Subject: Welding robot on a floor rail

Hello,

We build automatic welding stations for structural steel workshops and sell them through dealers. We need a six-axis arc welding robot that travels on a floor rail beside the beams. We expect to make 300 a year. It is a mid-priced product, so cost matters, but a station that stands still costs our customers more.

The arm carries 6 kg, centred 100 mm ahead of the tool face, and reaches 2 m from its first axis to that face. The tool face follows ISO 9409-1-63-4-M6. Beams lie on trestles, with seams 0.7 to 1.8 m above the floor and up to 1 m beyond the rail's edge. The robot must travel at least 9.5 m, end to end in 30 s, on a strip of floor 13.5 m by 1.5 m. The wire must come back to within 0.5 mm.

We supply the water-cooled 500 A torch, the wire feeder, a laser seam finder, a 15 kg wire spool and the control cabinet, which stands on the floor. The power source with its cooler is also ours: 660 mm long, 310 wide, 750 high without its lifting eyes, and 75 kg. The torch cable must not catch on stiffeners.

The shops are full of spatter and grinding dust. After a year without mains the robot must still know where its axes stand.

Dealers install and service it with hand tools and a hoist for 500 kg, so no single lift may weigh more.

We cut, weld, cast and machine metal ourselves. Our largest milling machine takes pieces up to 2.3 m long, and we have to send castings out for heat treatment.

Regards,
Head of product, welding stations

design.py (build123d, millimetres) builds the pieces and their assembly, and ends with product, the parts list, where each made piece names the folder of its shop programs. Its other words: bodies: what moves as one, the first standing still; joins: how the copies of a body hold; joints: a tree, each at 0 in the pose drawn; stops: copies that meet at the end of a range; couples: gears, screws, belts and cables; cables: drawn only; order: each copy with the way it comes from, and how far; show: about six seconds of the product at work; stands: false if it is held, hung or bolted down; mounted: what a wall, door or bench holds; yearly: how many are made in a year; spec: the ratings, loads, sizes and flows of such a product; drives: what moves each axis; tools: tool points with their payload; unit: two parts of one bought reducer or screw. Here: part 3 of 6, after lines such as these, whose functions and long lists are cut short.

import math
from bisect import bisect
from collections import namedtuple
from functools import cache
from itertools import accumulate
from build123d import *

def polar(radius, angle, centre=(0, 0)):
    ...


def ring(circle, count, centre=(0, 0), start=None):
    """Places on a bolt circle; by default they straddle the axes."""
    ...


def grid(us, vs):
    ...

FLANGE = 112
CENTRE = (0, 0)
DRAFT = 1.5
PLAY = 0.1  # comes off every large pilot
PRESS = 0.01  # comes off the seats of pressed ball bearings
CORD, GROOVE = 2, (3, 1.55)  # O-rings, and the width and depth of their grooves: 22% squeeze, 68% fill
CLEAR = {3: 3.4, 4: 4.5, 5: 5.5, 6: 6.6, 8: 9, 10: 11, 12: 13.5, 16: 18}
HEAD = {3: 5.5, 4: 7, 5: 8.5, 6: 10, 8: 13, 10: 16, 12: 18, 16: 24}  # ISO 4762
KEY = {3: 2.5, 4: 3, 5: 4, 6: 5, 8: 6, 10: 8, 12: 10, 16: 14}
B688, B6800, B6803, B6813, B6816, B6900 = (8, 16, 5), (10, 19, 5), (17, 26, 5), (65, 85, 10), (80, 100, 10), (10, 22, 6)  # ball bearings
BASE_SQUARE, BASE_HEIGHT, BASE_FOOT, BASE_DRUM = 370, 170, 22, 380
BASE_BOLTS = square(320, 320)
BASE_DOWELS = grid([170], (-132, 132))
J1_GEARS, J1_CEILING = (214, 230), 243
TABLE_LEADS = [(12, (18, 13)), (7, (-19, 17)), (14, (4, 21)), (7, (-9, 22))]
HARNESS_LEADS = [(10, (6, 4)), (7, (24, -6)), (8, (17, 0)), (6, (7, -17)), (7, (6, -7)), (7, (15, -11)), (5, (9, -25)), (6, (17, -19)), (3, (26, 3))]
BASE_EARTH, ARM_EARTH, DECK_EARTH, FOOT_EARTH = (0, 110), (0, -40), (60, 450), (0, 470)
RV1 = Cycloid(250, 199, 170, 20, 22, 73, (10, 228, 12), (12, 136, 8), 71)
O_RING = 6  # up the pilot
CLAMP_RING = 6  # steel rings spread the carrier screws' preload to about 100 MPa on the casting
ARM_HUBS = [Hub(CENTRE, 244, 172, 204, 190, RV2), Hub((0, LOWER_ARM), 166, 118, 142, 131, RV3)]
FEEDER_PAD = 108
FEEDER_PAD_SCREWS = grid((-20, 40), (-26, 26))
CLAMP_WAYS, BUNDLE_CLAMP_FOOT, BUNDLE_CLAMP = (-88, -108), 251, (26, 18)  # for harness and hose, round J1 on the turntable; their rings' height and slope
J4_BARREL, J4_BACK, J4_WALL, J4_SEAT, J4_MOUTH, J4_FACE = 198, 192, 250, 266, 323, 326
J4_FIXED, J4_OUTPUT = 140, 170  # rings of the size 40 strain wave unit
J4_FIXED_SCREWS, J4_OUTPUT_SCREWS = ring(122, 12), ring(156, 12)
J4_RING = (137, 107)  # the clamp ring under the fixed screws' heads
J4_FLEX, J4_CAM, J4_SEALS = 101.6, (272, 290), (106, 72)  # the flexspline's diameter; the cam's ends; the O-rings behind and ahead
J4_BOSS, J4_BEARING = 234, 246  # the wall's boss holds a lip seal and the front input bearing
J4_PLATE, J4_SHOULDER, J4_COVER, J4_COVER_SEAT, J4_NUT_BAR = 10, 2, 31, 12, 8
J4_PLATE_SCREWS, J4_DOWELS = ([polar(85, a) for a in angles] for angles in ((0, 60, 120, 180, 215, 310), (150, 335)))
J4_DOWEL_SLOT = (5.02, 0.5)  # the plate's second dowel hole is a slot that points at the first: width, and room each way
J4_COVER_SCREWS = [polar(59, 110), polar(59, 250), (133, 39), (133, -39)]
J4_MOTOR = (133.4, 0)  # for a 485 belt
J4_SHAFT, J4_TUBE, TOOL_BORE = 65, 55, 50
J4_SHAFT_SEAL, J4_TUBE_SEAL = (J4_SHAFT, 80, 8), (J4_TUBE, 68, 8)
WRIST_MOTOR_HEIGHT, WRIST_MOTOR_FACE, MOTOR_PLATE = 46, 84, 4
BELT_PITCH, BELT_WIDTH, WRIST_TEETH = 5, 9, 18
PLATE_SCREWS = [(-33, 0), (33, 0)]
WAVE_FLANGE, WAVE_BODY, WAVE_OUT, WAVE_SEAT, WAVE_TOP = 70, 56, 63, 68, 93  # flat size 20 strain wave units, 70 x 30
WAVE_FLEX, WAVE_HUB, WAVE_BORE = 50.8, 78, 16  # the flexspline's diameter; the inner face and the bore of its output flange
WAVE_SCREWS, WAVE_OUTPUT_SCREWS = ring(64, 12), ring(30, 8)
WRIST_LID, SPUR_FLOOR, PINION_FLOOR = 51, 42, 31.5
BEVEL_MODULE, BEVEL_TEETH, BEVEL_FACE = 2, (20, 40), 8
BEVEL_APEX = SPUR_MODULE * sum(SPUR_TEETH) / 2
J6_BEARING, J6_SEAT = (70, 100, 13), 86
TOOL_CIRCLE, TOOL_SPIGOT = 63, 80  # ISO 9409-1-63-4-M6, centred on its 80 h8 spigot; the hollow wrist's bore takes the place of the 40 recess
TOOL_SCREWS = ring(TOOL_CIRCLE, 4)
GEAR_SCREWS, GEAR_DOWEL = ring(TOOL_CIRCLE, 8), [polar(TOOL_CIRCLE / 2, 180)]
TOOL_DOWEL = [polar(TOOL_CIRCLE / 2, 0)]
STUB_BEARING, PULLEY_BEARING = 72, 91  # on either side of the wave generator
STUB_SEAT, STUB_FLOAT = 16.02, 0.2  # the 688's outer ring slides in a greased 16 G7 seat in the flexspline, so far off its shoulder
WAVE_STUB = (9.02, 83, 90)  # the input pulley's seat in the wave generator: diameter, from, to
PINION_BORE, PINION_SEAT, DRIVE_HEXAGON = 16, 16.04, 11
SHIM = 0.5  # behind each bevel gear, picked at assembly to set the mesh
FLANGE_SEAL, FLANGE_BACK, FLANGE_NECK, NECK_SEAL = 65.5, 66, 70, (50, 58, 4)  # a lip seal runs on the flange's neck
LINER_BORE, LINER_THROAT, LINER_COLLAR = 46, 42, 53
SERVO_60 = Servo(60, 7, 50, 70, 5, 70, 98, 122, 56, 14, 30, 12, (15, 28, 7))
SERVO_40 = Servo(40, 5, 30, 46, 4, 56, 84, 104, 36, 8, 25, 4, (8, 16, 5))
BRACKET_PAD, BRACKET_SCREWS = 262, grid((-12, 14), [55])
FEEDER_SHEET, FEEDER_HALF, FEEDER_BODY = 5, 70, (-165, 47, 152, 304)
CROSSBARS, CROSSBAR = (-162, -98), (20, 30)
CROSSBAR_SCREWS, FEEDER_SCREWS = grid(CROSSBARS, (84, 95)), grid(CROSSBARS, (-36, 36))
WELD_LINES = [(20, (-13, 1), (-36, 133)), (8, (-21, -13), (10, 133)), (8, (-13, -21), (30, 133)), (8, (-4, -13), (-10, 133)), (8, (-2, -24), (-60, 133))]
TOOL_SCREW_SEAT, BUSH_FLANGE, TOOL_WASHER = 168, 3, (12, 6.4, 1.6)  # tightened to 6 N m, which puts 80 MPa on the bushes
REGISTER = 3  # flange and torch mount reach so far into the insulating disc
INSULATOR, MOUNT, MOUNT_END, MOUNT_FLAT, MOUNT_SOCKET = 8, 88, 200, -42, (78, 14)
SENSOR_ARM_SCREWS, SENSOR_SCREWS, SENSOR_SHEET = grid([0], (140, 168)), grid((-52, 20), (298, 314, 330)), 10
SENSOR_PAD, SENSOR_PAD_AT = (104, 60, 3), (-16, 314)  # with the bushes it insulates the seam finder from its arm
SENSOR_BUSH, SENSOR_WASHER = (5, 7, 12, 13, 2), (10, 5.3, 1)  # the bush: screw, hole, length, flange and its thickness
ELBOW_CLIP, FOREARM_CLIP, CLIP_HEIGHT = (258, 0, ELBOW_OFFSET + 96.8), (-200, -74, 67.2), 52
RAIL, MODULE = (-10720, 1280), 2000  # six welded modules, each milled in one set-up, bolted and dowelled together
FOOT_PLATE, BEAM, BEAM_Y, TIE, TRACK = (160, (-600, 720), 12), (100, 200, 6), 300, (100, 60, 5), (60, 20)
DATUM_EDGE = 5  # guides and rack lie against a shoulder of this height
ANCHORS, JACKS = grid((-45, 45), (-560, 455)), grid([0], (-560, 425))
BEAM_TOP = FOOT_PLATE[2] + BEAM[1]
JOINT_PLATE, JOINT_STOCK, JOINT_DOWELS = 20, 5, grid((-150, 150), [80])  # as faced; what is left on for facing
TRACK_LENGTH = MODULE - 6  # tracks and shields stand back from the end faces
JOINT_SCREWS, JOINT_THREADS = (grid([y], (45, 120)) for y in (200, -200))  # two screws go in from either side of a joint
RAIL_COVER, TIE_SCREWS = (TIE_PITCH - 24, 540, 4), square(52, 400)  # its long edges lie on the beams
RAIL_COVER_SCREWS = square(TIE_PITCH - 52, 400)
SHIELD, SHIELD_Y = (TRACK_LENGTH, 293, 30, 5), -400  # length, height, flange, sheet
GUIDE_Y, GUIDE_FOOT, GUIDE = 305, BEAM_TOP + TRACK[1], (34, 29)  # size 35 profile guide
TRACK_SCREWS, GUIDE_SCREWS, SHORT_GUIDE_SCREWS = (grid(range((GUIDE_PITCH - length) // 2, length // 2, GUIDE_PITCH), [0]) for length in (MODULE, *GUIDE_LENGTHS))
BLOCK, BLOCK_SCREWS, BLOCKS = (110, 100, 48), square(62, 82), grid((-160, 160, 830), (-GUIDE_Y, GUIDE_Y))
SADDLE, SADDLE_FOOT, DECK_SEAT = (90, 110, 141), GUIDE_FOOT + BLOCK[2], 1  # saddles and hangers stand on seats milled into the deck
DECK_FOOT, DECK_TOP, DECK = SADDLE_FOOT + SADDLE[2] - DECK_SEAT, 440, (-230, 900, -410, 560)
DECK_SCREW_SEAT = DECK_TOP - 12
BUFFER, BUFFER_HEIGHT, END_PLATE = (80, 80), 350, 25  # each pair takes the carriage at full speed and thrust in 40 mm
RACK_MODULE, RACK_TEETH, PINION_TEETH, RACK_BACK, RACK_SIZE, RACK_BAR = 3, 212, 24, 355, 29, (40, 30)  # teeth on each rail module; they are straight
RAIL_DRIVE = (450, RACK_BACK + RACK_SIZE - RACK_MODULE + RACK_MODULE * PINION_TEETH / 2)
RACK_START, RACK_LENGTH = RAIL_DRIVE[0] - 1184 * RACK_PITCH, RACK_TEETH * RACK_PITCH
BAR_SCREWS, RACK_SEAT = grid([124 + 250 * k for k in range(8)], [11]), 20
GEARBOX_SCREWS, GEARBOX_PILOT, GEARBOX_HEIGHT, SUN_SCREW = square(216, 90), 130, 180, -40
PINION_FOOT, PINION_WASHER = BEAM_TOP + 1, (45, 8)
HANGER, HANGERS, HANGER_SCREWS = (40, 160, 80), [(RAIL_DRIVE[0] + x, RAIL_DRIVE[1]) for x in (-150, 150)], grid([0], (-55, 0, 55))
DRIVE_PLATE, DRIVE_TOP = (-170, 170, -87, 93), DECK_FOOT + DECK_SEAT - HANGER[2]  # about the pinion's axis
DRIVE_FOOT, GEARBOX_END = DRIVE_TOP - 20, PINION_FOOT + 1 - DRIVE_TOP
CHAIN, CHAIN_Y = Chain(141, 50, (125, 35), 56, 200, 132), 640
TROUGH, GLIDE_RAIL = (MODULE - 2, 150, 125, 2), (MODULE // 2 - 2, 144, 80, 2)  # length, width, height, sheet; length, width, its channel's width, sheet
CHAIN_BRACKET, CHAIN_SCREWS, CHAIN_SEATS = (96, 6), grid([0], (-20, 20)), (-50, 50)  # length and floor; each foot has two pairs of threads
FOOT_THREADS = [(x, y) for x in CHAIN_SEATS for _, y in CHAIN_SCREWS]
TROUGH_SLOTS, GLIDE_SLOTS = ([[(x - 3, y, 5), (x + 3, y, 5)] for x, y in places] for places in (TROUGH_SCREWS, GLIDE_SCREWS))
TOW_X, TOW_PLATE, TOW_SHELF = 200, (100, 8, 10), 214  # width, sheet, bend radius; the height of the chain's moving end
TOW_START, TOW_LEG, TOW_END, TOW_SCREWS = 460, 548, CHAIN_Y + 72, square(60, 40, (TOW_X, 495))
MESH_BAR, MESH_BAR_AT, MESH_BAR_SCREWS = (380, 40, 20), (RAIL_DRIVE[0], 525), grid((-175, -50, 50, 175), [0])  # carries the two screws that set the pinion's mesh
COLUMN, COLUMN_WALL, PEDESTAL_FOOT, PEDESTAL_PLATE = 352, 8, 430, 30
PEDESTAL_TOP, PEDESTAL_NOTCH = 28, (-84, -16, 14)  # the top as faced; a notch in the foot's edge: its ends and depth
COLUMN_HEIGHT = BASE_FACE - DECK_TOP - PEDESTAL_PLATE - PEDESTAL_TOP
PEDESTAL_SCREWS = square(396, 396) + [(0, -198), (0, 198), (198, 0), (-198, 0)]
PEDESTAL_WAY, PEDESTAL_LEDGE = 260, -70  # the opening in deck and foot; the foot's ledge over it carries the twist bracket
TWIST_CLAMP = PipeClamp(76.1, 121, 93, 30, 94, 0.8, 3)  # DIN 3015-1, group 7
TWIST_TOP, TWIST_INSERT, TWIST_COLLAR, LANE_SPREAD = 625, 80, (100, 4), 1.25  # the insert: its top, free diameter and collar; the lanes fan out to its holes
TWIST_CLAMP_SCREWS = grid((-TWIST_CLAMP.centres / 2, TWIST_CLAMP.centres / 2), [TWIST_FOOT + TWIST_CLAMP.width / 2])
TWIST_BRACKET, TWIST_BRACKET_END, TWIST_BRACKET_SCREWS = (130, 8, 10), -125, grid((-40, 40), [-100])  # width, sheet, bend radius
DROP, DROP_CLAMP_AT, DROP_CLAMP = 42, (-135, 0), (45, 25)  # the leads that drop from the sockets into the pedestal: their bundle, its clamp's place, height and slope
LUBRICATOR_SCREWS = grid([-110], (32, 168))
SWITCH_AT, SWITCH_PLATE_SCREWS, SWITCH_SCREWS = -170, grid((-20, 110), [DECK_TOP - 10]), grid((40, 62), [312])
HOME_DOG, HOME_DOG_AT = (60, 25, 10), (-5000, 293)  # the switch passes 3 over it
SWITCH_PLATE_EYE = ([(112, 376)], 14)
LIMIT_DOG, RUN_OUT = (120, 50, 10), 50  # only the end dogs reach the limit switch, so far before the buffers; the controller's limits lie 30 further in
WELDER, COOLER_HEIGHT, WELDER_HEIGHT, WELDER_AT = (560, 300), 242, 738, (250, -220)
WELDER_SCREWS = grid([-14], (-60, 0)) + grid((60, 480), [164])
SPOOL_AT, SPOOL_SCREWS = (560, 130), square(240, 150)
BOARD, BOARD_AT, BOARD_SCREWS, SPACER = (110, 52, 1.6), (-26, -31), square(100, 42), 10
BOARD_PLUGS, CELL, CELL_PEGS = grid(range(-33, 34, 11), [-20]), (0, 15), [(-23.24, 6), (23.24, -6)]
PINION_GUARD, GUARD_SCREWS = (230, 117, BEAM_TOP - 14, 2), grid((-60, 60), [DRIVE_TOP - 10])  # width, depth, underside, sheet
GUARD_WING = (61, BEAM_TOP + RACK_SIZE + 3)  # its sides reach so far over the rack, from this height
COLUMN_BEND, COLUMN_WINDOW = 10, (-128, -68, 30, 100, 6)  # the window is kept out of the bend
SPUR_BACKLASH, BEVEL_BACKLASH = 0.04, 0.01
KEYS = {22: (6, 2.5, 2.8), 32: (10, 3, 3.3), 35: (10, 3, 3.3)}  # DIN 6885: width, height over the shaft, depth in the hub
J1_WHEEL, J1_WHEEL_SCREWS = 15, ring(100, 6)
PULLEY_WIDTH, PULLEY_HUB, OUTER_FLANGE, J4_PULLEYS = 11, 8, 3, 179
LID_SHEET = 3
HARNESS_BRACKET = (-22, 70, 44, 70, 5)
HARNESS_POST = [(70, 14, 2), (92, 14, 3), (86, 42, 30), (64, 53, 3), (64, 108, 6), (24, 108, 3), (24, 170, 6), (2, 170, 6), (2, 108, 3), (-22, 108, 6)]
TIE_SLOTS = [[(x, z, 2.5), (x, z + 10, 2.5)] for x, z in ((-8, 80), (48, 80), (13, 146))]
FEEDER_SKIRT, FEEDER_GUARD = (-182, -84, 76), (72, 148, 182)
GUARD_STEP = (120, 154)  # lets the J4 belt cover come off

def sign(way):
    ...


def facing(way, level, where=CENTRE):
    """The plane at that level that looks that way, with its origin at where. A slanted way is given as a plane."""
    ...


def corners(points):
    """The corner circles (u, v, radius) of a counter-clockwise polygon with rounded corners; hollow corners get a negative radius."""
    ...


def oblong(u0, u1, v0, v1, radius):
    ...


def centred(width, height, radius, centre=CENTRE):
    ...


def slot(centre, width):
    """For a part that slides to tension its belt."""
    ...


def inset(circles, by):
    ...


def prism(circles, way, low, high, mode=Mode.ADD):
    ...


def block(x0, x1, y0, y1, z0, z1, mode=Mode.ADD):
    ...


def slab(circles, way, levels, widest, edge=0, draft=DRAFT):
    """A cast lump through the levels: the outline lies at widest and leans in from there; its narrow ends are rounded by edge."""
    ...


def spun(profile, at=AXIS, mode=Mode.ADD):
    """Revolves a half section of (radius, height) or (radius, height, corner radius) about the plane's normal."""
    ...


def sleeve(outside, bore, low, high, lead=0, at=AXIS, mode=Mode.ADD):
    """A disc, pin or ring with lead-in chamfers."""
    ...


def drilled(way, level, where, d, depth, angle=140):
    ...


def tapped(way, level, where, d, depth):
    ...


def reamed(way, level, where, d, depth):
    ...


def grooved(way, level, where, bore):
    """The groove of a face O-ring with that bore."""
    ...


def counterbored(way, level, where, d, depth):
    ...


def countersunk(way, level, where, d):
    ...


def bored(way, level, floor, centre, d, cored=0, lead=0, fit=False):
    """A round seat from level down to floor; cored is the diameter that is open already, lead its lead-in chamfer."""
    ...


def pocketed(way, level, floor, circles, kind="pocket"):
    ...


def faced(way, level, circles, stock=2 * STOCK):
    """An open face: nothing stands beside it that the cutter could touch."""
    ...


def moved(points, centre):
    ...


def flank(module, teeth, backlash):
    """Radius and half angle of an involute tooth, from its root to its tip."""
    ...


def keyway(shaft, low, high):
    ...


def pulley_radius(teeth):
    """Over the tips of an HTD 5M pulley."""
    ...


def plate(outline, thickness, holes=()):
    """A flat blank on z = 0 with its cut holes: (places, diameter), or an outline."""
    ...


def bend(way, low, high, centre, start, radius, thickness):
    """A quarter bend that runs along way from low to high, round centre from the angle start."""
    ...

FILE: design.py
def clamp_ring(outside, bore, places, size):
    with BuildPart() as part:
        plate([(0, 0, outside / 2)], CLAMP_RING, [([CENTRE], bore)])
        drilled("+Z", CLAMP_RING, places, CLEAR[size], CLAMP_RING + 1)
    return part.part


def hub_ring(hub):
    size, circle, count = hub.reducer.carrier_bolts
    outside = hub.pocket - 21
    return clamp_ring(outside, 2 * circle - outside, ring(circle, count), size)


def make_j2_clamp_ring():
    return hub_ring(ARM_HUBS[0])


def make_j3_clamp_ring():
    return hub_ring(ARM_HUBS[1])


def make_j4_clamp_ring():
    return clamp_ring(*J4_RING, J4_FIXED_SCREWS, 6)


def make_ring_shim():
    with BuildPart() as part:
        plate([(0, 0, 38.5)], SHIM, [([CENTRE], J4_TUBE + 0.5), (GEAR_SCREWS + GEAR_DOWEL, CLEAR[4])])
    return part.part


def make_j4_motor_plate():
    with BuildPart() as part:
        plate([(0, 0, 95), (157, -30, 18), (157, 30, 18)], J4_PLATE, [([CENTRE], 78), slot(J4_MOTOR, SERVO_60.pilot + 0.4)])
        bored("-Z", 0, J4_PLATE - J4_SHOULDER, CENTRE, B6813[1] - PRESS, cored=76, lead=0.5, fit=True)
        (first, second), (width, room) = J4_DOWELS, J4_DOWEL_SLOT
        line = math.degrees(math.atan2(second[1] - first[1], second[0] - first[0]))
        reamed("-Z", 0, [first], 5, J4_PLATE + 0.5)
        pocketed("-Z", 0, J4_PLATE + 0.5, [(*polar(side * room, line, second), width / 2) for side in (-1, 1)])
        for place in ring(SERVO_60.circle, 4, J4_MOTOR):
            pocketed("-Z", 0, J4_PLATE + 0.5, slot(place, CLEAR[5]))
        drilled("+Z", J4_PLATE, J4_PLATE_SCREWS, CLEAR[5], J4_PLATE + 0.5)
        tapped("+Z", J4_PLATE, J4_COVER_SCREWS, 4, J4_PLATE + 2)
    return part.part


def make_j4_nut_bar():  # slides with the motor and clamps it to the plate
    holes = ring(SERVO_60.circle / math.sqrt(2), 2)
    with BuildPart() as part:
        plate([(*place, 6) for place in holes], J4_NUT_BAR)
        tapped("+Z", J4_NUT_BAR, holes, 5, J4_NUT_BAR + 2)
    return part.part


BELT_COVER = [(0, 0, 66), (154, -26, 20), (154, 26, 20)]


@cache
def belt_cover_skin():
    return slab(BELT_COVER, "+Z", (0, J4_COVER + 2), J4_COVER + 2, edge=5)

@cache
def belt_cover_room():
    with BuildPart() as part:
        add(slab(inset(BELT_COVER, 5), "+Z", (4, J4_COVER + 2), J4_COVER + 2, edge=2))
        for x, y in J4_COVER_SCREWS:
            add(slab([(x, y, 6), (x, y + math.copysign(20, y), 12)], "+Z", (0, J4_COVER + 3), J4_COVER + 3, draft=-DRAFT), mode=Mode.SUBTRACT)
        add(slab(oblong(-40, 150, -20, 20, 8), "+Z", (J4_COVER + 2, J4_COVER + 24), J4_COVER + 2, draft=3))
    return part.part


def make_j4_belt_cover():
    with BuildPart() as part:  # open at the top, where it lies on the motor plate
        add(belt_cover_skin())
        add(belt_cover_room(), mode=Mode.SUBTRACT)
        faced("+Z", J4_COVER, oblong(-74, 176, -74, 74, 5))
        bored("-Z", -0.5, 5, CENTRE, J4_TUBE + 2)
        counterbored("-Z", -1, J4_COVER_SCREWS, 8, J4_COVER - J4_COVER_SEAT + 1)
        drilled("-Z", J4_COVER - J4_COVER_SEAT, J4_COVER_SCREWS, CLEAR[4], J4_COVER_SEAT + 1)
    return part.part


def make_wrist_motor_plate():  # its slots set the belt's tension
    with BuildPart() as part:
        plate(centred(82, 44, 5), MOTOR_PLATE, [([CENTRE], SERVO_40.pilot + 0.2), *(slot(place, CLEAR[4]) for place in PLATE_SCREWS)])
        tapped("+Z", MOTOR_PLATE, ring(SERVO_40.circle, 4), 4, MOTOR_PLATE + 2)
    return part.part


def make_harness_bracket():
    x0, x1, y0, y1, t = HARNESS_BRACKET
    with BuildPart() as part:
        prism(oblong(x0, x1, y0, y1 + 4, 3), "+Z", 0, t)
        prism(corners([(x0, t, 3), (x1, t, 3), *HARNESS_POST]), "+Y", y1 + t, y1 + 2 * t)
        block(x0, x1, y1, y1 + 2 * t, 0, 2 * t, Mode.SUBTRACT)
        bend("+X", x0, x1, (y1, 2 * t), -90, t, t)
        for slot in TIE_SLOTS:
            prism(slot, "+Y", y1, y1 + 3 * t, Mode.SUBTRACT)
        with Locations(*BRACKET_SCREWS):
            Cylinder(CLEAR[6] / 2, 2 * t, mode=Mode.SUBTRACT)
    return part.part


def make_feeder_bracket():
    t, flat = FEEDER_SHEET, FEEDER_HALF - 2 * FEEDER_SHEET
    (back, skirt_end, skirt), (guard_start, front, guard) = FEEDER_SKIRT, FEEDER_GUARD
    with BuildPart() as part:
        block(back, front, t - flat, flat - t, FEEDER_PAD, FEEDER_PAD + t)
        block(back, skirt_end, -flat, flat, FEEDER_PAD, FEEDER_PAD + t)
        block(guard_start, front, 0, flat, FEEDER_PAD, FEEDER_PAD + t)
        for side, start in ((1, 0), (-1, 90)):
            bend("+X", back, skirt_end, (side * flat, FEEDER_PAD - t), start, t, t)
            block(back, skirt_end, *sorted((side * (flat + t), side * FEEDER_HALF)), skirt, FEEDER_PAD - t)
        bend("+X", guard_start, front, (flat, FEEDER_PAD + 2 * t), -90, t, t)
        block(guard_start, front, flat + t, FEEDER_HALF, FEEDER_PAD + 2 * t, GUARD_STEP[1])
        block(guard_start, GUARD_STEP[0], flat + t, FEEDER_HALF, GUARD_STEP[1], guard)
        for places, size in ((FEEDER_PAD_SCREWS, 8), (FEEDER_SCREWS, 6)):
            with Locations(*[(x, y, FEEDER_PAD) for x, y in places]):
                Cylinder(CLEAR[size] / 2, 2 * t, mode=Mode.SUBTRACT)
        for way in ("+Y", "-Y"):
            drilled(way, sign(way) * FEEDER_HALF, CROSSBAR_SCREWS, CLEAR[5], t + 1)
    return part.part


def make_feeder_crossbar():
    half, heights = FEEDER_HALF - FEEDER_SHEET, [(0, z) for x, z in CROSSBAR_SCREWS[:2]]
    with BuildPart() as part:
        block(-CROSSBAR[0] / 2, CROSSBAR[0] / 2, -half, half, FEEDER_PAD - CROSSBAR[1], FEEDER_PAD)
        for side in (-1, 1):  # room for the bracket's bends
            pocketed("+Z", FEEDER_PAD, FEEDER_PAD - FEEDER_SHEET - 0.5, centred(44, 15, 6.5, (0, side * (half + 2))))
        drilled("+Z", FEEDER_PAD, [(0, y) for x, y in FEEDER_SCREWS[:2]], CLEAR[6], CROSSBAR[1] + 0.5)
        for way in ("+Y", "-Y"):
            tapped(way, sign(way) * half, heights, 5, 12)
    return part.part


def make_cable_liner():  # its collar is caught between flange and torch mount, and its nose lines the flange's neck
    nose, outside, collar = (d / 2 - 0.2 for d in (LINER_BORE, TOOL_BORE, LINER_COLLAR))
    throat, bore, step, high = LINER_THROAT / 2, LINER_BORE / 2, FLANGE_NECK + 3.4, FLANGE + INSULATOR - REGISTER - 0.2
    with BuildPart() as part:
        spun([(throat + 1, FLANGE_BACK), (nose - 0.3, FLANGE_BACK), (nose, FLANGE_BACK + 0.3), (nose, step), (outside, step), (outside, FLANGE), (collar, FLANGE), (collar, high),
              (bore, high), (bore, step + 10), (throat, step + 2), (throat, FLANGE_BACK + 2)])
    return part.part


def make_insulating_disc():
    with BuildPart() as part:
        bore, recess, low, high = LINER_COLLAR / 2, TOOL_SPIGOT / 2 + 0.01, FLANGE - REGISTER, FLANGE + INSULATOR
        spun([(recess, low), (MOUNT / 2, low), (MOUNT / 2, high), (bore, high), (bore, FLANGE), (recess, FLANGE)])
        drilled("+Z", FLANGE + INSULATOR, TOOL_SCREWS + TOOL_DOWEL, CLEAR[6], INSULATOR + 0.5)
    return part.part


def make_torch_mount():
    foot, spigot, (socket, depth) = FLANGE + INSULATOR, LINER_COLLAR / 2 - 0.02, MOUNT_SOCKET
    with BuildPart() as part:
        spun([(LINER_BORE / 2, foot - REGISTER), (spigot - 0.5, foot - REGISTER), (spigot, foot - REGISTER + 0.5), (spigot, foot),
              (MOUNT / 2 - 1.5, foot), (MOUNT / 2, foot + 1.5), (MOUNT / 2, MOUNT_END - 1.5), (MOUNT / 2 - 1.5, MOUNT_END),
              (socket / 2 + 0.5, MOUNT_END), (socket / 2, MOUNT_END - 0.5), (socket / 2, MOUNT_END - depth), (LINER_BORE / 2, MOUNT_END - depth)])
        counterbored("+Z", MOUNT_END - depth, TOOL_SCREWS, 14, MOUNT_END - depth - TOOL_SCREW_SEAT)
        drilled("-Z", foot, TOOL_SCREWS, 8, TOOL_SCREW_SEAT - foot + 1)  # the screws stand in insulating bushes
        reamed("-Z", foot, TOOL_DOWEL, 6, 8)
        faced("-X", MOUNT_FLAT, oblong(-20, 20, foot - 6, MOUNT_END + 6, 3), stock=2.5)
        tapped("-X", MOUNT_FLAT, SENSOR_ARM_SCREWS, 5, 12)
        for way in ("+Y", "-Y", "+X"):
            counterbored(way, sign(way) * MOUNT / 2, [(0, MOUNT_END - depth / 2)], 8, 2)
            drilled(way, sign(way) * (MOUNT / 2 - 2), [(0, MOUNT_END - depth / 2)], CLEAR[4], 5)
    return part.part


def make_sensor_arm():
    with BuildPart() as part:
        plate(corners([(-16, 126, 5), (16, 126, 5), (16, 262, 12), (34, 284, 6), (34, 340, 6), (-66, 340, 6), (-66, 284, 6), (-16, 272, 12)]), SENSOR_SHEET)
        drilled("+Z", SENSOR_SHEET, SENSOR_ARM_SCREWS, CLEAR[5], SENSOR_SHEET + 1)
        drilled("+Z", SENSOR_SHEET, SENSOR_SCREWS, SENSOR_BUSH[1], SENSOR_SHEET + 1)
    return part.part


def make_sensor_pad():
    with BuildPart() as part:
        with Locations(SENSOR_PAD_AT):
            Box(*SENSOR_PAD, align=(Align.CENTER, Align.CENTER, Align.MIN))
        drilled("+Z", SENSOR_PAD[2], SENSOR_SCREWS, SENSOR_BUSH[1], SENSOR_PAD[2] + 1)
    return part.part


def make_battery_board():  # keeps the seven encoders' counts
    with BuildPart() as part:
        Box(*BOARD, align=(Align.CENTER, Align.CENTER, Align.MIN))
        with Locations(*BOARD_SCREWS):
            Hole(1.6)
        with Locations(*moved(CELL_PEGS, CELL)):  # the cell holder's pegs
            Hole(1.32)
    return part.part


# ======== Rail, carriage and pedestal

def box_tube(width, height, wall, way, length):
    prism(centred(width, height, 2 * wall), way, -length / 2, length / 2)
    prism(centred(width - 2 * wall, height - 2 * wall, wall), way, -length / 2, length / 2, Mode.SUBTRACT)


def make_rail_beam():
    with BuildPart() as part:
        box_tube(*BEAM, "+X", MODULE - 2 * JOINT_PLATE)
    return part.part


def make_rail_tie():
    with BuildPart() as part:
        box_tube(*TIE, "+Y", 2 * BEAM_Y - BEAM[0])
        tapped("+Z", TIE[1] / 2, TIE_SCREWS, 5, TIE[2] + 2)
    return part.part


def make_rail_foot():
    width, ends, t = FOOT_PLATE
    with BuildPart() as part:
        plate(oblong(-width / 2, width / 2, *ends, 10), t, [(ANCHORS, CLEAR[16])])  # for M16 floor anchors
        tapped("+Z", t, JACKS, 12, t + 4)
        tapped("+Z", t, moved(FOOT_THREADS, (0, CHAIN_Y)), 8, t + 3)
        tapped("+Z", t, [FOOT_EARTH], 6, t + 2)
    return part.part


def joint_holes(thickness):
    drilled("+Z", thickness, JOINT_SCREWS, CLEAR[16], thickness + 1)
    tapped("+Z", thickness, JOINT_THREADS, 16, thickness + 4)


def make_joint_plate():
    half = BEAM_Y + BEAM[0] / 2
    windows = [centred(200, 80, 20, (0, 90)), *(centred(50, 140, 20, (y, BEAM_TOP - BEAM[1] / 2)) for y in (-BEAM_Y, BEAM_Y))]
    with BuildPart() as part:
        plate(oblong(-half, half, FOOT_PLATE[2], BEAM_TOP, 2 * BEAM[2]), JOINT_PLATE + JOINT_STOCK, windows)
        for side in (-1, 1):
            faced("+Z", JOINT_PLATE, centred(half + 6, BEAM[1] + 6, 3, (side * half / 2, BEAM_TOP - BEAM[1] / 2)), stock=JOINT_STOCK)
        joint_holes(JOINT_PLATE)
        reamed("+Z", JOINT_PLATE, JOINT_DOWELS, 16, JOINT_PLATE + 1)
    return part.part


def channel(length, width, height, t, slots):
    half, flat = length / 2, width / 2 - 2 * t
    block(-half, half, -flat, flat, 0, t)
    for side, start in ((1, -90), (-1, 180)):
        bend("+X", -half, half, (side * flat, 2 * t), start, t, t)
        block(-half, half, *sorted((side * (flat + t), side * width / 2)), 2 * t, height)
    for outline in slots:
        prism(outline, "+Z", 0, t, Mode.SUBTRACT)


def make_chain_trough():
    with BuildPart() as part:
        channel(*TROUGH, TROUGH_SLOTS)
    return part.part


def make_glide_rail():  # the chain's side links slide on its flanges, and the leads from the cabinet lie in its channel
    length, width, inner, t = GLIDE_RAIL
    with BuildPart() as part:
        channel(length, inner, CHAIN.height - 2 * t, t, GLIDE_SLOTS)
        for side, start in ((1, 90), (-1, 0)):
            bend("+X", -length / 2, length / 2, (side * (inner / 2 + t), CHAIN.height - 2 * t), start, t, t)
            block(-length / 2, length / 2, *sorted((side * (inner / 2 + t), side * width / 2)), CHAIN.height - t, CHAIN.height)
    return part.part


def make_tow_plate():  # reaches down from the deck to the chain's moving end
    width, t, radius = TOW_PLATE
    x0, x1, knee = TOW_X - width / 2, TOW_X + width / 2, DECK_FOOT - t - radius
    with BuildPart() as part:
        block(x0, x1, TOW_START, TOW_LEG - radius, DECK_FOOT - t, DECK_FOOT)
        bend("+X", x0, x1, (TOW_LEG - radius, knee), 0, radius, t)
        block(x0, x1, TOW_LEG, TOW_LEG + t, TOW_SHELF + radius, knee)
        bend("+X", x0, x1, (TOW_LEG + t + radius, TOW_SHELF + radius), 180, radius, t)
        block(x0, x1, TOW_LEG + t + radius, TOW_END, TOW_SHELF - t, TOW_SHELF)
        tapped("+Z", DECK_FOOT, TOW_SCREWS, 8, t + 3)
        tapped("+Z", TOW_SHELF, moved(CHAIN_SCREWS, (TOW_X, CHAIN_Y)), 8, t + 3)
    return part.part


def make_mesh_bar():
    _, width, t = MESH_BAR
    places = [(x - MESH_BAR_AT[0], 0) for x, _ in HANGERS]
    with BuildPart() as part:
        Box(*MESH_BAR)
        tapped("+Z", t / 2, MESH_BAR_SCREWS, 10, t + 3)
        tapped("+Y", width / 2, places, 10, 24)
        drilled("-Y", -width / 2, places, CLEAR[10], 18)
    return part.part


def make_pinion_washer():
    size, t = PINION_WASHER
    with BuildPart() as part:
        plate([(0, 0, size / 2)], t)
        drilled("+Z", t, [CENTRE], CLEAR[10], t + 1)
        countersunk("+Z", t, [CENTRE], 22.4)
    return part.part


def make_rail_shield():  # keeps spatter off the guide on the work's side
    length, height, flange, t = SHIELD
    with BuildPart() as part:
        block(-length / 2, length / 2, 0, t, 0, height - 2 * t)
        bend("+X", -length / 2, length / 2, (2 * t, height - 2 * t), 90, t, t)
        block(-length / 2, length / 2, 2 * t, flange, height - t, height)
    return part.part


def make_rail_track():
    width, height = TRACK
    with BuildPart() as part:
        Box(TRACK_LENGTH, width, height + DATUM_EDGE, align=(Align.CENTER, Align.CENTER, Align.MIN))
        pocketed("+Z", height + DATUM_EDGE, height, oblong(-MODULE / 2 - 15, MODULE / 2 + 15, -width / 2 - 3, GUIDE[0] / 2, 11))
        tapped("+Z", height, TRACK_SCREWS, 8, 15)
    return part.part


def make_rack_bar():
    with BuildPart() as part:
        back = BEAM_Y + BEAM[0] / 2 - RACK_BACK
        block(20, round(RACK_LENGTH) - 20, back, back + RACK_BAR[0], DATUM_EDGE - RACK_BAR[1], DATUM_EDGE)
        pocketed("+Z", DATUM_EDGE, 0, oblong(0, round(RACK_LENGTH), 0, RACK_BAR[0], 11))
        tapped("+Z", 0, BAR_SCREWS, 8, 18)
    return part.part


def make_home_dog():
    with BuildPart() as part:
        Box(*HOME_DOG)
    return part.part


def make_limit_dog():
    with BuildPart() as part:
        Box(*LIMIT_DOG)
    return part.part


def make_rail_end_plate():
    with BuildPart() as part:
        plate(oblong(SHIELD_Y, -SHIELD_Y, FOOT_PLATE[2], BUFFER_HEIGHT + BUFFER[0] / 2 + 5, 12), END_PLATE)
        joint_holes(END_PLATE)
        tapped("+Z", END_PLATE, grid((-GUIDE_Y, GUIDE_Y), [BUFFER_HEIGHT]), 12, END_PLATE + 4)
    return part.part


def make_rail_cover():
    with BuildPart() as part:
        plate(centred(*RAIL_COVER[:2], 4), RAIL_COVER[2], [(RAIL_COVER_SCREWS, 6)])
    return part.part


def make_saddle():  # the deck's screws pass through it into the guide block
    with BuildPart() as part:
        Box(*SADDLE, align=(Align.CENTER, Align.CENTER, Align.MIN))
        for way, level in (("-Z", 0), ("+Z", SADDLE[2])):
            faced(way, level, centred(*SADDLE[:2], 5), stock=2)
            drilled(way, level, BLOCK_SCREWS, CLEAR[10], SADDLE[2] / 2 + 1)
    return part.part


def make_drive_hanger():
    with BuildPart() as part:
        Box(*HANGER)
        drilled("+Z", HANGER[2] / 2, HANGER_SCREWS, CLEAR[10], HANGER[2] + 1)
    return part.part


def make_drive_plate():
    thickness = DRIVE_TOP - DRIVE_FOOT
    with BuildPart() as part:
        plate(oblong(*DRIVE_PLATE, 12), thickness, [([CENTRE], GEARBOX_PILOT - 4)])
        bored("+Z", thickness, -0.5, CENTRE, GEARBOX_PILOT, cored=GEARBOX_PILOT - 6, lead=1)
        tapped("+Z", thickness, GEARBOX_SCREWS + [p for x, _ in HANGERS for p in moved(HANGER_SCREWS, (x - RAIL_DRIVE[0], 0))], 10, thickness + 4)
        for way, edge in zip(("-Y", "+Y"), DRIVE_PLATE[2:]):
            tapped(way, edge, moved(GUARD_SCREWS, (0, -DRIVE_FOOT)), 6, 14)
    return part.part


def make_deck():
    thickness, over_blocks = DECK_TOP - DECK_FOOT, [p for place in BLOCKS for p in moved(BLOCK_SCREWS, place)]
    with BuildPart() as part:
        plate(oblong(*DECK, 12), thickness, [centred(254, 148, 12, RAIL_DRIVE), centred(PEDESTAL_WAY, PEDESTAL_WAY, 40)])
        for places, size in ((BLOCKS, SADDLE), (HANGERS, HANGER)):
            for place in places:
                pocketed("-Z", 0, DECK_SEAT, centred(size[0] + 10, size[1] + 10, 11, place))
        drilled("+Z", thickness, [p for place in HANGERS for p in moved(HANGER_SCREWS, place)], 13, thickness + 1)  # the drive slides to set its mesh
        drilled("+Z", thickness, over_blocks + moved(MESH_BAR_SCREWS, MESH_BAR_AT), CLEAR[10], thickness + 1)
        drilled("+Z", thickness, TOW_SCREWS, CLEAR[8], thickness + 1)
        for place in over_blocks:
            bored("+Z", thickness, DECK_SCREW_SEAT - DECK_FOOT, place, 18)
        tapped("+Z", thickness, PEDESTAL_SCREWS, 12, thickness + 4)
        tapped("+Z", thickness, moved(SPOOL_SCREWS, SPOOL_AT) + moved(WELDER_SCREWS, WELDER_AT), 8, thickness + 3)
        tapped("+Z", thickness, [DECK_EARTH], 6, 13)
        tapped("-Y", DECK[2], moved(SWITCH_PLATE_SCREWS, (SWITCH_AT, -DECK_FOOT)), 6, 12)
    return part.part


def make_pinion_guard():
    width, depth, foot, t = PINION_GUARD
    flat, low, high = width / 2 - 2 * t, foot + 3 * t, DRIVE_FOOT - t
    with BuildPart() as part:
        block(t - flat, flat - t, 0, t, foot + 2 * t, DRIVE_TOP - t)
        block(-flat, flat, 0, t, low, high)
        bend("+X", t - flat, flat - t, (-t, foot + 2 * t), -90, t, t)
        block(t - flat, flat - t, -depth, -t, foot, foot + t)
        for side, start in ((1, 0), (-1, 90)):
            bend("+Z", low, high, (side * flat, -t), start, t, t)
            block(*sorted((side * (flat + t), side * width / 2)), -depth, -t, low, high)
            block(*sorted((side * (flat + t), side * width / 2)), -depth - GUARD_WING[0], -depth, GUARD_WING[1], high)
        with Locations(*[facing("+Y", t, p) for p in GUARD_SCREWS]):
            Hole(CLEAR[6] / 2, t)
    return part.part


def make_guard_back():
    width, _, _, t = PINION_GUARD
    with BuildPart() as part:
        plate(oblong(-width / 2, width / 2, GUIDE_FOOT + DATUM_EDGE + 4, DRIVE_TOP - t, 3), t, [(GUARD_SCREWS, CLEAR[6])])
    return part.part


def make_switch_plate():
    with BuildPart() as part:
        plate(corners([(-40, 330, 5), (20, 296, 5), (84, 296, 5), (130, 372, 5), (130, DECK_TOP - 1, 5), (-40, DECK_TOP - 1, 5)]), 4,
              [(SWITCH_PLATE_SCREWS, CLEAR[6]), SWITCH_PLATE_EYE])
        tapped("+Z", 4, SWITCH_SCREWS, 4, 6)
    return part.part


def make_pedestal_foot():
    half, (left, right, depth) = PEDESTAL_FOOT / 2, PEDESTAL_NOTCH
    notch = [(left, -half, 5), (left, depth - half, 5), (right, depth - half, 5), (right, -half, 5)]
    opening = oblong(-PEDESTAL_WAY / 2, PEDESTAL_WAY / 2, PEDESTAL_LEDGE, PEDESTAL_WAY / 2, 40)
    with BuildPart() as part:
        plate(corners([(-half, -half, 16), *notch, (half, -half, 16), (half, half, 16), (-half, half, 16)]), PEDESTAL_PLATE, [opening])
        drilled("+Z", PEDESTAL_PLATE, PEDESTAL_SCREWS, CLEAR[12], PEDESTAL_PLATE + 1)
        tapped("-Z", 0, TWIST_BRACKET_SCREWS, 8, 16)
    return part.part


def make_pedestal_top():
    with BuildPart() as part:
        plate(centred(BASE_SQUARE, BASE_SQUARE, 16), PEDESTAL_PLATE, [([CENTRE], 240)])
        tapped("+Z", PEDESTAL_PLATE, BASE_BOLTS, 16, PEDESTAL_PLATE + 5)
        for side in (-1, 1):
            faced("+Z", PEDESTAL_TOP, centred(BASE_SQUARE / 2 + 10, BASE_SQUARE + 10, 5, (side * BASE_SQUARE / 4, 0)), stock=PEDESTAL_PLATE - PEDESTAL_TOP)
        reamed("+Z", PEDESTAL_TOP, BASE_DOWELS, 12, 16)
        tapped("+Z", PEDESTAL_TOP, [DROP_CLAMP_AT], 8, 13)
    return part.part


def make_pedestal_half():
    half, t = COLUMN / 2, COLUMN_WALL
    flat = half - t - COLUMN_BEND
    with BuildPart() as part:
        block(-flat, flat, -half, t - half, 0, COLUMN_HEIGHT)
        for side, start in ((1, -90), (-1, 180)):
            bend("+Z", 0, COLUMN_HEIGHT, (side * flat, -flat), start, COLUMN_BEND, t)
            block(*sorted((side * half, side * (half - t))), -flat, 0, 0, COLUMN_HEIGHT)
        prism(oblong(*COLUMN_WINDOW), "+Y", -half, t - half, Mode.SUBTRACT)
        tapped("-X", -half, LUBRICATOR_SCREWS, 6, t + 3)
    return part.part


def make_twist_bracket():  # goes in from below with the clamp on it; its screws lie in the deck's opening
    width, t, radius = TWIST_BRACKET
    face = -TWIST_CLAMP.height / 2
    knee = face - t - radius
    with BuildPart() as part:
        block(-width / 2, width / 2, TWIST_BRACKET_END, knee, DECK_TOP - t, DECK_TOP)
        bend("+X", -width / 2, width / 2, (knee, DECK_TOP + radius), -90, radius, t)
        block(-width / 2, width / 2, face - t, face, DECK_TOP + radius, TWIST_TOP)
        fillet(part.edges().group_by(Axis.Y)[0].filter_by(Axis.Z) + part.edges().group_by(Axis.Z)[-1].filter_by(Axis.Y), radius / 2)
        with Locations(*[facing("+Z", DECK_TOP, p) for p in TWIST_BRACKET_SCREWS]):
            Hole(CLEAR[8] / 2, t)
        tapped("+Y", face, TWIST_CLAMP_SCREWS, 6, t + 3)
    return part.part


def in_insert(lane):
    return LANE_SPREAD * lane[0], LANE_SPREAD * lane[1]


def make_twist_clamp_insert():  # 60 Shore A; the clamp squeezes it onto each lead, and its collar's flat lies on the bracket and clocks the lanes
    (collar, thickness), width = TWIST_COLLAR, TWIST_CLAMP.width
    with BuildPart() as part:
        spun([(0, 0), (TWIST_INSERT / 2, 0, 1), (TWIST_INSERT / 2, width), (collar / 2, width), (collar / 2, width + thickness), (0, width + thickness)])
        block(TWIST_CLAMP.height / 2, collar, -collar / 2, collar / 2, width, width + thickness, Mode.SUBTRACT)
        for size, lane, *_ in TABLE_LEADS + HARNESS_LEADS + WELD_LINES:
            with Locations((*in_insert(lane), width + thickness)):
                Hole(size / 2, width + thickness)
    return part.part


# ======== Bought parts

@cache
def make_screw(standard, d, length):
    r, tip, head, dome = d / 2, min(0.12 * d, 0.6), HEAD[d] / 2, (0.95 if d < 6 else 0.875) * d
    shank = [(0, -length), (r - tip, -length), (r, tip - length)]
    profile, socket, depth = {"ISO4762": ([(r, 0), (head, 0), (head, 0.9 * d), (0.9 * head, d), (0, d)], KEY[d], 0.55 * d),
                              "ISO7380": ([(r, 0), (dome, 0), (dome, 0.08 * d), (0.9 * dome, 0.22 * d), (0.42 * d, 0.55 * d), (0, 0.55 * d)], 0.6 * d, 0.3 * d),
                              "ISO10642": ([(r, -0.62 * d), (1.12 * d, 0), (0, 0)], 0.66 * d, 0.44 * d),
                              "ISO4026": ([(r, 0), (0, 0)], r, 0.52 * d)}[standard]
    with BuildPart() as part:
        spun(shank + profile)
        with BuildSketch(Plane.XY.offset(profile[-1][1])):
            RegularPolygon(socket / 2, 6, major_radius=False)
        extrude(amount=-depth, mode=Mode.SUBTRACT)
    return part.part


@cache
def make_ring(outside, bore, width, lead=0):
    """A dowel, or one ring of a bearing."""
    with BuildPart() as part:
        sleeve(outside, bore, 0, width, lead)
    return part.part


@cache
def make_nut(d):
    flats, height = {10: (16, 8.4), 12: (18, 10.8)}[d]  # ISO 4032
    with BuildPart() as part:
        with BuildSketch():
            RegularPolygon(flats / 2, 6, major_radius=False)
            Circle(d / 2, mode=Mode.SUBTRACT)
        extrude(amount=height)
    return part.part


def make_inner_ring(bore, outside, width):
    return make_ring(bore + 0.32 * (outside - bore), bore, width)


def make_outer_ring(bore, outside, width):
    return make_ring(outside, bore + 0.32 * (outside - bore) + 0.08, width)


def make_lip_seal(bore, outside, width):
    with BuildPart() as part:  # free: the lip presses on the shaft, the rim in its seat
        a, b, wall = bore / 2, outside / 2 + 0.15, min((outside - bore) / 8, 1.5)
        spun([(a + wall, 0), (b, 0), (b, width), (b - wall, width), (b - wall, wall), (a + 1.9 * wall, wall), (a + 1.2 * wall, width), (a - 0.7, width - 1)])
    return part.part


def servo_section(motor, low, high):
    """The motor's body, with its corners cut away over the flange screws."""
    with BuildSketch(Plane.XY.offset(low)) as outline:
        RectangleRounded(motor.flange, motor.flange, 0.3 * motor.flange)
        with Locations(*ring(motor.circle + 2 * motor.bolt, 4)):
            Circle(HEAD[motor.bolt] / 2 + 1.2 * motor.bolt, mode=Mode.SUBTRACT)
    extrude(outline.sketch, high - low)


@cache
def make_motor_housing(motor):
    with BuildPart() as part:
        prism(centred(motor.flange, motor.flange, 0.14 * motor.flange if motor.flange > 60 else 3), "+Z", 0, motor.plate)
        servo_section(motor, motor.plate, motor.stack)
        sleeve(motor.pilot - PLAY, 0, -3, 1, 0.5)
        sleeve(0.84 * motor.flange, 0, motor.plate, motor.stack, mode=Mode.SUBTRACT)
        sleeve(motor.shaft + 1, 0, -3, 0, mode=Mode.SUBTRACT)
        sleeve(motor.race[1], 0, 0, motor.plate, mode=Mode.SUBTRACT)
        counterbored("+Z", motor.plate, ring(motor.circle, 4), CLEAR[motor.bolt], motor.plate)
    return part.part


@cache
def make_motor_stator(motor):
    with BuildPart() as part:
        f, low, high = motor.flange, motor.plate + 2, motor.stack - 2
        spun([(0.28 * f, low), (0.38 * f, low, 1), (0.38 * f, low + 0.1 * f), (0.42 * f, low + 0.1 * f), (0.42 * f, high - 0.1 * f), (0.38 * f, high - 0.1 * f),
              (0.38 * f, high, 1), (0.28 * f, high), (0.25 * f, high - 0.1 * f), (0.25 * f, low + 0.1 * f)])
    return part.part

@cache
def make_motor_rotor(motor):
    with BuildPart() as part:
        sleeve(motor.shaft - 0.02, 0, -motor.reach, motor.body + 8, 0.5)
        sleeve(motor.race[0] - 0.02, 0, 0.5, motor.stack + motor.race[2] - 0.5)
        sleeve(1.2 * motor.race[0], 0, motor.race[2] + 0.03, motor.stack - 0.03)
        sleeve(0.5 * motor.flange - 1, 0, motor.plate + 2 + 0.1 * motor.flange, motor.stack - 2 - 0.1 * motor.flange)
        if motor.shaft in KEYS:
            width, height, _ = KEYS[motor.shaft]
            block(0, motor.shaft / 2 + height, 0.01 - width / 2, width / 2 - 0.01, 3 - motor.reach, -12)
            counterbored("-Z", -motor.reach, [CENTRE], 8, 22)
        else:
            block(-motor.shaft, 0.5 - motor.shaft / 2, -motor.shaft, motor.shaft, -motor.reach, -5, Mode.SUBTRACT)
    return part.part


def end_screws(motor):
    """The seats and places of the screws on the brake's end and in the encoder's cap."""
    return (motor.body, ring(0.9 * motor.flange, 4)), (motor.length - 3, ring(0.68 * motor.cap, 4))


def motor_end_screws(motor):
    return [Pos(x, y, level) * make_screw("ISO4762", 4, 8) for level, places in end_screws(motor) for x, y in places]


@cache
def make_motor_brake(motor):
    with BuildPart() as part:  # with the power plug
        servo_section(motor, motor.stack, motor.body)
        sleeve(max(0.8 * motor.plug, 12), 0, 0, motor.flange / 2 + motor.plug, 1, facing("+X", 0, (0, (motor.stack + motor.body) / 2)))
        sleeve(motor.shaft + 0.06, 0, motor.stack, motor.body, mode=Mode.SUBTRACT)
        sleeve(motor.race[1], 0, motor.stack, motor.stack + motor.race[2], mode=Mode.SUBTRACT)
        sleeve(0.78 * motor.flange, 0.56 * motor.flange, motor.stack, motor.body - 10, mode=Mode.SUBTRACT)
        if motor.flange > 60:
            counterbored("+Z", *end_screws(motor)[0], 4, 9.5)
    return part.part


@cache
def make_motor_encoder(motor):
    with BuildPart() as part:  # with the signal plug
        cap, middle = motor.cap / 2, (motor.body + motor.length) / 2
        spun([(0, motor.body), (cap, motor.body), (cap - 1, motor.length, 0.08 * motor.cap), (0, motor.length)])
        sleeve(max(0.55 * motor.plug, 9), 0, 0, cap + 0.7 * motor.plug, 1, facing("+X", 0, (0, middle)))
        sleeve(motor.shaft + 0.06, 0, motor.body, motor.body + 9, mode=Mode.SUBTRACT)
        sleeve(motor.cap - 8, 0.6 * motor.cap, motor.body, middle, mode=Mode.SUBTRACT)
        level, places = end_screws(motor)[1]
        counterbored("+Z", motor.length, places, min(0.1 * motor.cap, 8), 3)
        if motor.flange > 60:
            counterbored("+Z", level, places, 4, 9.5)
    return part.part


def motor_bearings(motor):
    bore, outside, width = motor.race
    return [Pos(0, 0, z) * make_ring(outside, bore + 0.03, width, 0.3) for z in (0, motor.stack)]


def make_o_ring(rv):
    with BuildPart() as part:  # 2 mm cord in the pilot's groove
        with Locations((0, 0, O_RING)):
            Torus(rv.pilot / 2 - 0.6, 1)
    return part.part


def make_cycloid_case(rv):
    with BuildPart() as part:
        front = rv.behind + 8 - rv.length
        sleeve(rv.pilot - PLAY, rv.carrier + 14, front, rv.behind, 0.5)
        sleeve(rv.flange, rv.carrier + 14, -rv.thick, 0)
        sleeve(rv.carrier + 15, rv.carrier + 2, front + 18, rv.behind - 11)  # the pin ring
        sleeve(rv.pilot, rv.pilot - 3.2, O_RING - 1.35, O_RING + 1.35, mode=Mode.SUBTRACT)
        counterbored("+Z", 0, ring(*rv.case_bolts[1:]), CLEAR[rv.case_bolts[0]], rv.thick)
    return part.part


def make_cycloid_carrier(rv):
    with BuildPart() as part:
        face = rv.behind - rv.length
        sleeve(rv.carrier - PLAY, rv.bore, face, rv.behind, 0.5)
        if rv is RV1:
            counterbored("+Z", rv.behind, [CENTRE], 80.06, 45)
        counterbored("-Z", face, ring(*rv.carrier_bolts[1:]), rv.carrier_bolts[0], 24)
    return part.part


def main_bearings(rv):
    """The angular contact pair."""
    return [Pos(0, 0, z) * make_ring(rv.carrier + 14, rv.carrier - 0.04, 11, 0.5) for z in (rv.behind - 11, rv.behind + 15 - rv.length)]


def main_seal(rv):
    return Pos(0, 0, rv.behind + 8.5 - rv.length) * make_lip_seal(rv.carrier - PLAY, rv.carrier + 14, 6)


def make_input_gear(motor, rv, length):
    with BuildPart() as part:
        hub, stem = motor.shaft / 2 + 9, rv.bore / 2 - 0.5
        spun([(CLEAR[8] / 2, -length), (stem - 1, -length), (stem, 1 - length), (stem, -motor.reach - 16), (hub, -motor.reach - 8), (hub, -10),
              (motor.shaft / 2 + 0.5, -10), (motor.shaft / 2, -10.5), (motor.shaft / 2, -motor.reach), (CLEAR[8] / 2, -motor.reach)])
        keyway(motor.shaft, -motor.reach, -10)
    return part.part


def make_centre_pinion():
    with BuildPart() as part:
        sleeve(80, RV1.bore, 149, J1_GEARS[1] + 14, 0.5)
        sleeve(114, 78, J1_GEARS[0] - 10, J1_GEARS[0])
        counterbored("+Z", J1_GEARS[0], J1_WHEEL_SCREWS, 5, 10)
    return part.part


def make_j4_circular_spline():
    with BuildPart() as part:  # with the inner race of the crossed roller bearing
        sleeve(J4_FIXED - PLAY, J4_FLEX + 0.6, J4_SEAT, 297, 0.5)
        sleeve(130, J4_FLEX + 0.6, 296, 318)
        grooved("-Z", J4_SEAT, [CENTRE], J4_SEALS[0])
        counterbored("-Z", J4_SEAT, J4_FIXED_SCREWS, 6, 18)
    return part.part


def make_j4_flexspline():
    with BuildPart() as part:  # with the outer race
        rim, cup = (J4_OUTPUT - PLAY) / 2, J4_FLEX / 2
        spun([(cup - 1, 270), (cup, 270), (cup, 318.1), (65.03, 318.1), (65.03, 298), (rim, 298), (rim, J4_FACE), (33, J4_FACE), (33, 319), (cup - 1, 319)])
        grooved("+Z", J4_FACE, [CENTRE], J4_SEALS[1])
        counterbored("+Z", J4_FACE, J4_OUTPUT_SCREWS, CLEAR[6], 28)
    return part.part


def make_j4_wave_generator():
    with BuildPart() as part:  # with its hollow input shaft, and a seat for the seal on the J4 tube
        back, front = J4_PULLEYS - PULLEY_HUB - PULLEY_WIDTH, J4_CAM[1] + J4_TUBE_SEAL[2]
        sleeve(J4_SHAFT, J4_TUBE + 2, back, J4_CAM[1], 0.5)
        sleeve(J4_SHAFT + 5, 60, J4_BEARING + B6813[2], J4_CAM[0])
        sleeve(J4_FLEX - 2.1, 60, *J4_CAM)
        sleeve(J4_TUBE_SEAL[1] + 8, J4_TUBE_SEAL[1], J4_CAM[1], front)
        block(-40, 0.5 - J4_SHAFT / 2, -10, 10, back, J4_PULLEYS, Mode.SUBTRACT)
    return part.part


@cache
def make_wave_housing():
    with BuildPart() as part:
        sleeve(WAVE_BODY, WAVE_FLEX + 0.06, WAVE_OUT + 1, WAVE_SEAT)
        sleeve(WAVE_FLANGE - 0.04, WAVE_FLEX + 0.06, WAVE_SEAT, WAVE_TOP)
        counterbored("+Z", WAVE_TOP, WAVE_SCREWS, CLEAR[3], WAVE_TOP - WAVE_SEAT)
    return part.part


@cache
def make_wave_cup():
    with BuildPart() as part:
        bore, seat, cup, floor = WAVE_BORE / 2, STUB_SEAT / 2, WAVE_FLEX / 2, STUB_BEARING - STUB_FLOAT
        spun([(bore, WAVE_OUT), (cup, WAVE_OUT), (cup, WAVE_STUB[2]), (cup - 1, WAVE_STUB[2]), (cup - 1, WAVE_HUB), (seat + 0.4, WAVE_HUB), (seat, WAVE_HUB - 0.4),
              (seat, floor), (bore - 1.2, floor), (bore - 1.2, WAVE_OUT + 4), (bore, WAVE_OUT + 4)])
        counterbored("-Z", WAVE_OUT, WAVE_OUTPUT_SCREWS, CLEAR[4], WAVE_HUB - WAVE_OUT)
    return part.part


def make_belt(teeth, centre):
    """Round a pulley at the origin and one at centre; its teeth are left off."""
    wheels = [(0, 0, pulley_radius(teeth[0]) + 0.02), (*centre, pulley_radius(teeth[1]) + 0.02)]
    with BuildPart() as part:
        prism(inset(wheels, -1.7), "+Z", 0, BELT_WIDTH)
        prism(wheels, "+Z", 0, BELT_WIDTH, Mode.SUBTRACT)
    return part.part


def bevel_gear(teeth, mate, bore, hub, back):
    """Straight teeth; the cone's apex is the origin, and a tooth lies on +x."""
    cone, distance = math.atan2(teeth, mate), BEVEL_MODULE * math.hypot(teeth, mate) / 2
    virtual, toe = teeth / math.cos(cone), 1 - BEVEL_FACE / distance
    along, out = Vector(math.sin(cone), 0, math.cos(cone)), Vector(math.cos(cone), 0, -math.sin(cone))
    side = [polar(r, half, (-BEVEL_MODULE * virtual / 2, 0)) for r, half in flank(BEVEL_MODULE, virtual, BEVEL_BACKLASH)]
    heel = [along * distance + out * (h - 0.5 * (k == 0)) + Vector(0, way * w, 0) for way in (1, -1) for k, (h, w) in list(enumerate(side))[::way]]
    tooth = Solid.make_loft([Wire.make_polygon([p * share for p in heel]) for share in (toe + 0.002, 0.998)], ruled=True)
    root = along * distance - out * 1.25 * BEVEL_MODULE
    with BuildPart() as part:
        spun([(bore / 2, root.Z * toe), (root.X * toe, root.Z * toe), (root.X, root.Z), (hub / 2, back), (bore / 2, back)])
        add([Rot(0, 0, 360 * k / teeth) * tooth for k in range(teeth)])
    return part.part


def make_bevel_pinion():
    return bevel_gear(*BEVEL_TEETH, PINION_BORE, 34, SPUR_FLOOR - SHIM)


def make_bevel_ring():
    with BuildPart() as part:
        add(bevel_gear(*BEVEL_TEETH[::-1], J4_TUBE, 77, J6_SEAT - SHIM - BEVEL_APEX))
        counterbored("+Z", J6_SEAT - SHIM - BEVEL_APEX, GEAR_SCREWS, 4, 9)
        counterbored("+Z", J6_SEAT - SHIM - BEVEL_APEX, GEAR_DOWEL, 4.02, 6)
    return part.part


@cache
def make_face_ring(bore):
    with BuildPart() as part:
        Torus((bore + CORD) / 2, CORD / 2)
    return part.part


@cache
def make_insulating_bush(screw, hole, length, flange, thickness):
    bore, shank, rim = screw / 2 + 0.05, hole / 2 - 0.05, flange / 2 - 0.1
    with BuildPart() as part:
        spun([(bore, -length), (shank, -length), (shank, 0), (rim, 0), (rim, thickness), (bore, thickness)])
    return part.part


def make_edge_trim():
    window, wall = oblong(*COLUMN_WINDOW), -COLUMN / 2
    with BuildPart() as part:
        prism(inset(window, -4), "+Y", wall - 2, wall)
        prism(inset(window, -0.3), "+Y", wall, wall + COLUMN_WALL + 2)
        prism(inset(window, 3), "+Y", wall - 2, wall + COLUMN_WALL + 2, Mode.SUBTRACT)
    return part.part


@cache
def make_grommet(hole, bore):
    rim = max(24, hole / 2 + 5)
    with BuildPart() as part:
        spun([(bore / 2, -7), (hole / 2 - 1, -7), (hole / 2 + 0.6, -LID_SHEET), (hole / 2, -LID_SHEET), (hole / 2, 0), (rim, 0), (rim, 8, 4), (bore / 2, 8, 2)])
    return part.part


@cache
def make_blind_plug():
    with BuildPart() as part:
        spun([(0, -7), (8.5, -7), (9.5, -4), (9, -4), (9, 0), (12, 0), (12, 3.5, 2), (0, 3.5)])
    return part.part


@cache
def make_hose_clip():
    with BuildPart() as part:
        spun([(0, -8), (3, -8), (3, 0), (7, 0), (7, 8), (5, 12), (5, CLIP_HEIGHT - 15), (0, CLIP_HEIGHT - 15)])
        sleeve(35, 27, -9, 9, 1, facing("+X", 0, (0, CLIP_HEIGHT)))
    return part.part


@cache
def make_bundle_clamp(bundle, post=BUNDLE_CLAMP):
    height, slope = post
    head = Plane(Pos(0, 0, height) * Rot(0, 90 + slope, 0))
    with BuildPart() as part:
        spun([(0, -10), (4, -10), (4, 0), (8, 0), (8, height), (0, height)])
        with Locations(head):
            Sphere(bundle / 2 + 6)
        sleeve(bundle, 0, -40, 40, at=head, mode=Mode.SUBTRACT)
    return part.part


@cache
def make_clamp_half(size):
    with BuildPart() as part:
        prism(centred(size.length, size.width, 6), "+Z", size.gap / 2, size.height / 2)
        sleeve(size.bore, 0, -size.width, size.width, at=facing("+Y", 0), mode=Mode.SUBTRACT)
        counterbored("+Z", size.height / 2, ring(size.centres, 2, start=0), 7, size.height / 2)
    return part.part


def make_clamp_plate(size):
    with BuildPart() as part:
        plate(centred(size.length, size.width, 6), size.plate, [(ring(size.centres, 2, start=0), 7)])
    return part.part


@cache
def make_chain_bracket():
    (length, floor), half, inside = CHAIN_BRACKET, CHAIN.width / 2, CHAIN.inside[0] / 2
    with BuildPart() as part:  # the leads are tied to the comb in its floor
        block(-length / 2, length / 2, -half, half, 0, CHAIN.height)
        block(-length / 2, length / 2, -inside, inside, floor, CHAIN.height, Mode.SUBTRACT)
        with Locations(*grid([-length / 2], range(-50, 51, 20))):
            Box(40, 6, 2 * floor, mode=Mode.SUBTRACT)
        counterbored("+Z", floor, CHAIN_SCREWS, CLEAR[8], floor)
    return part.part
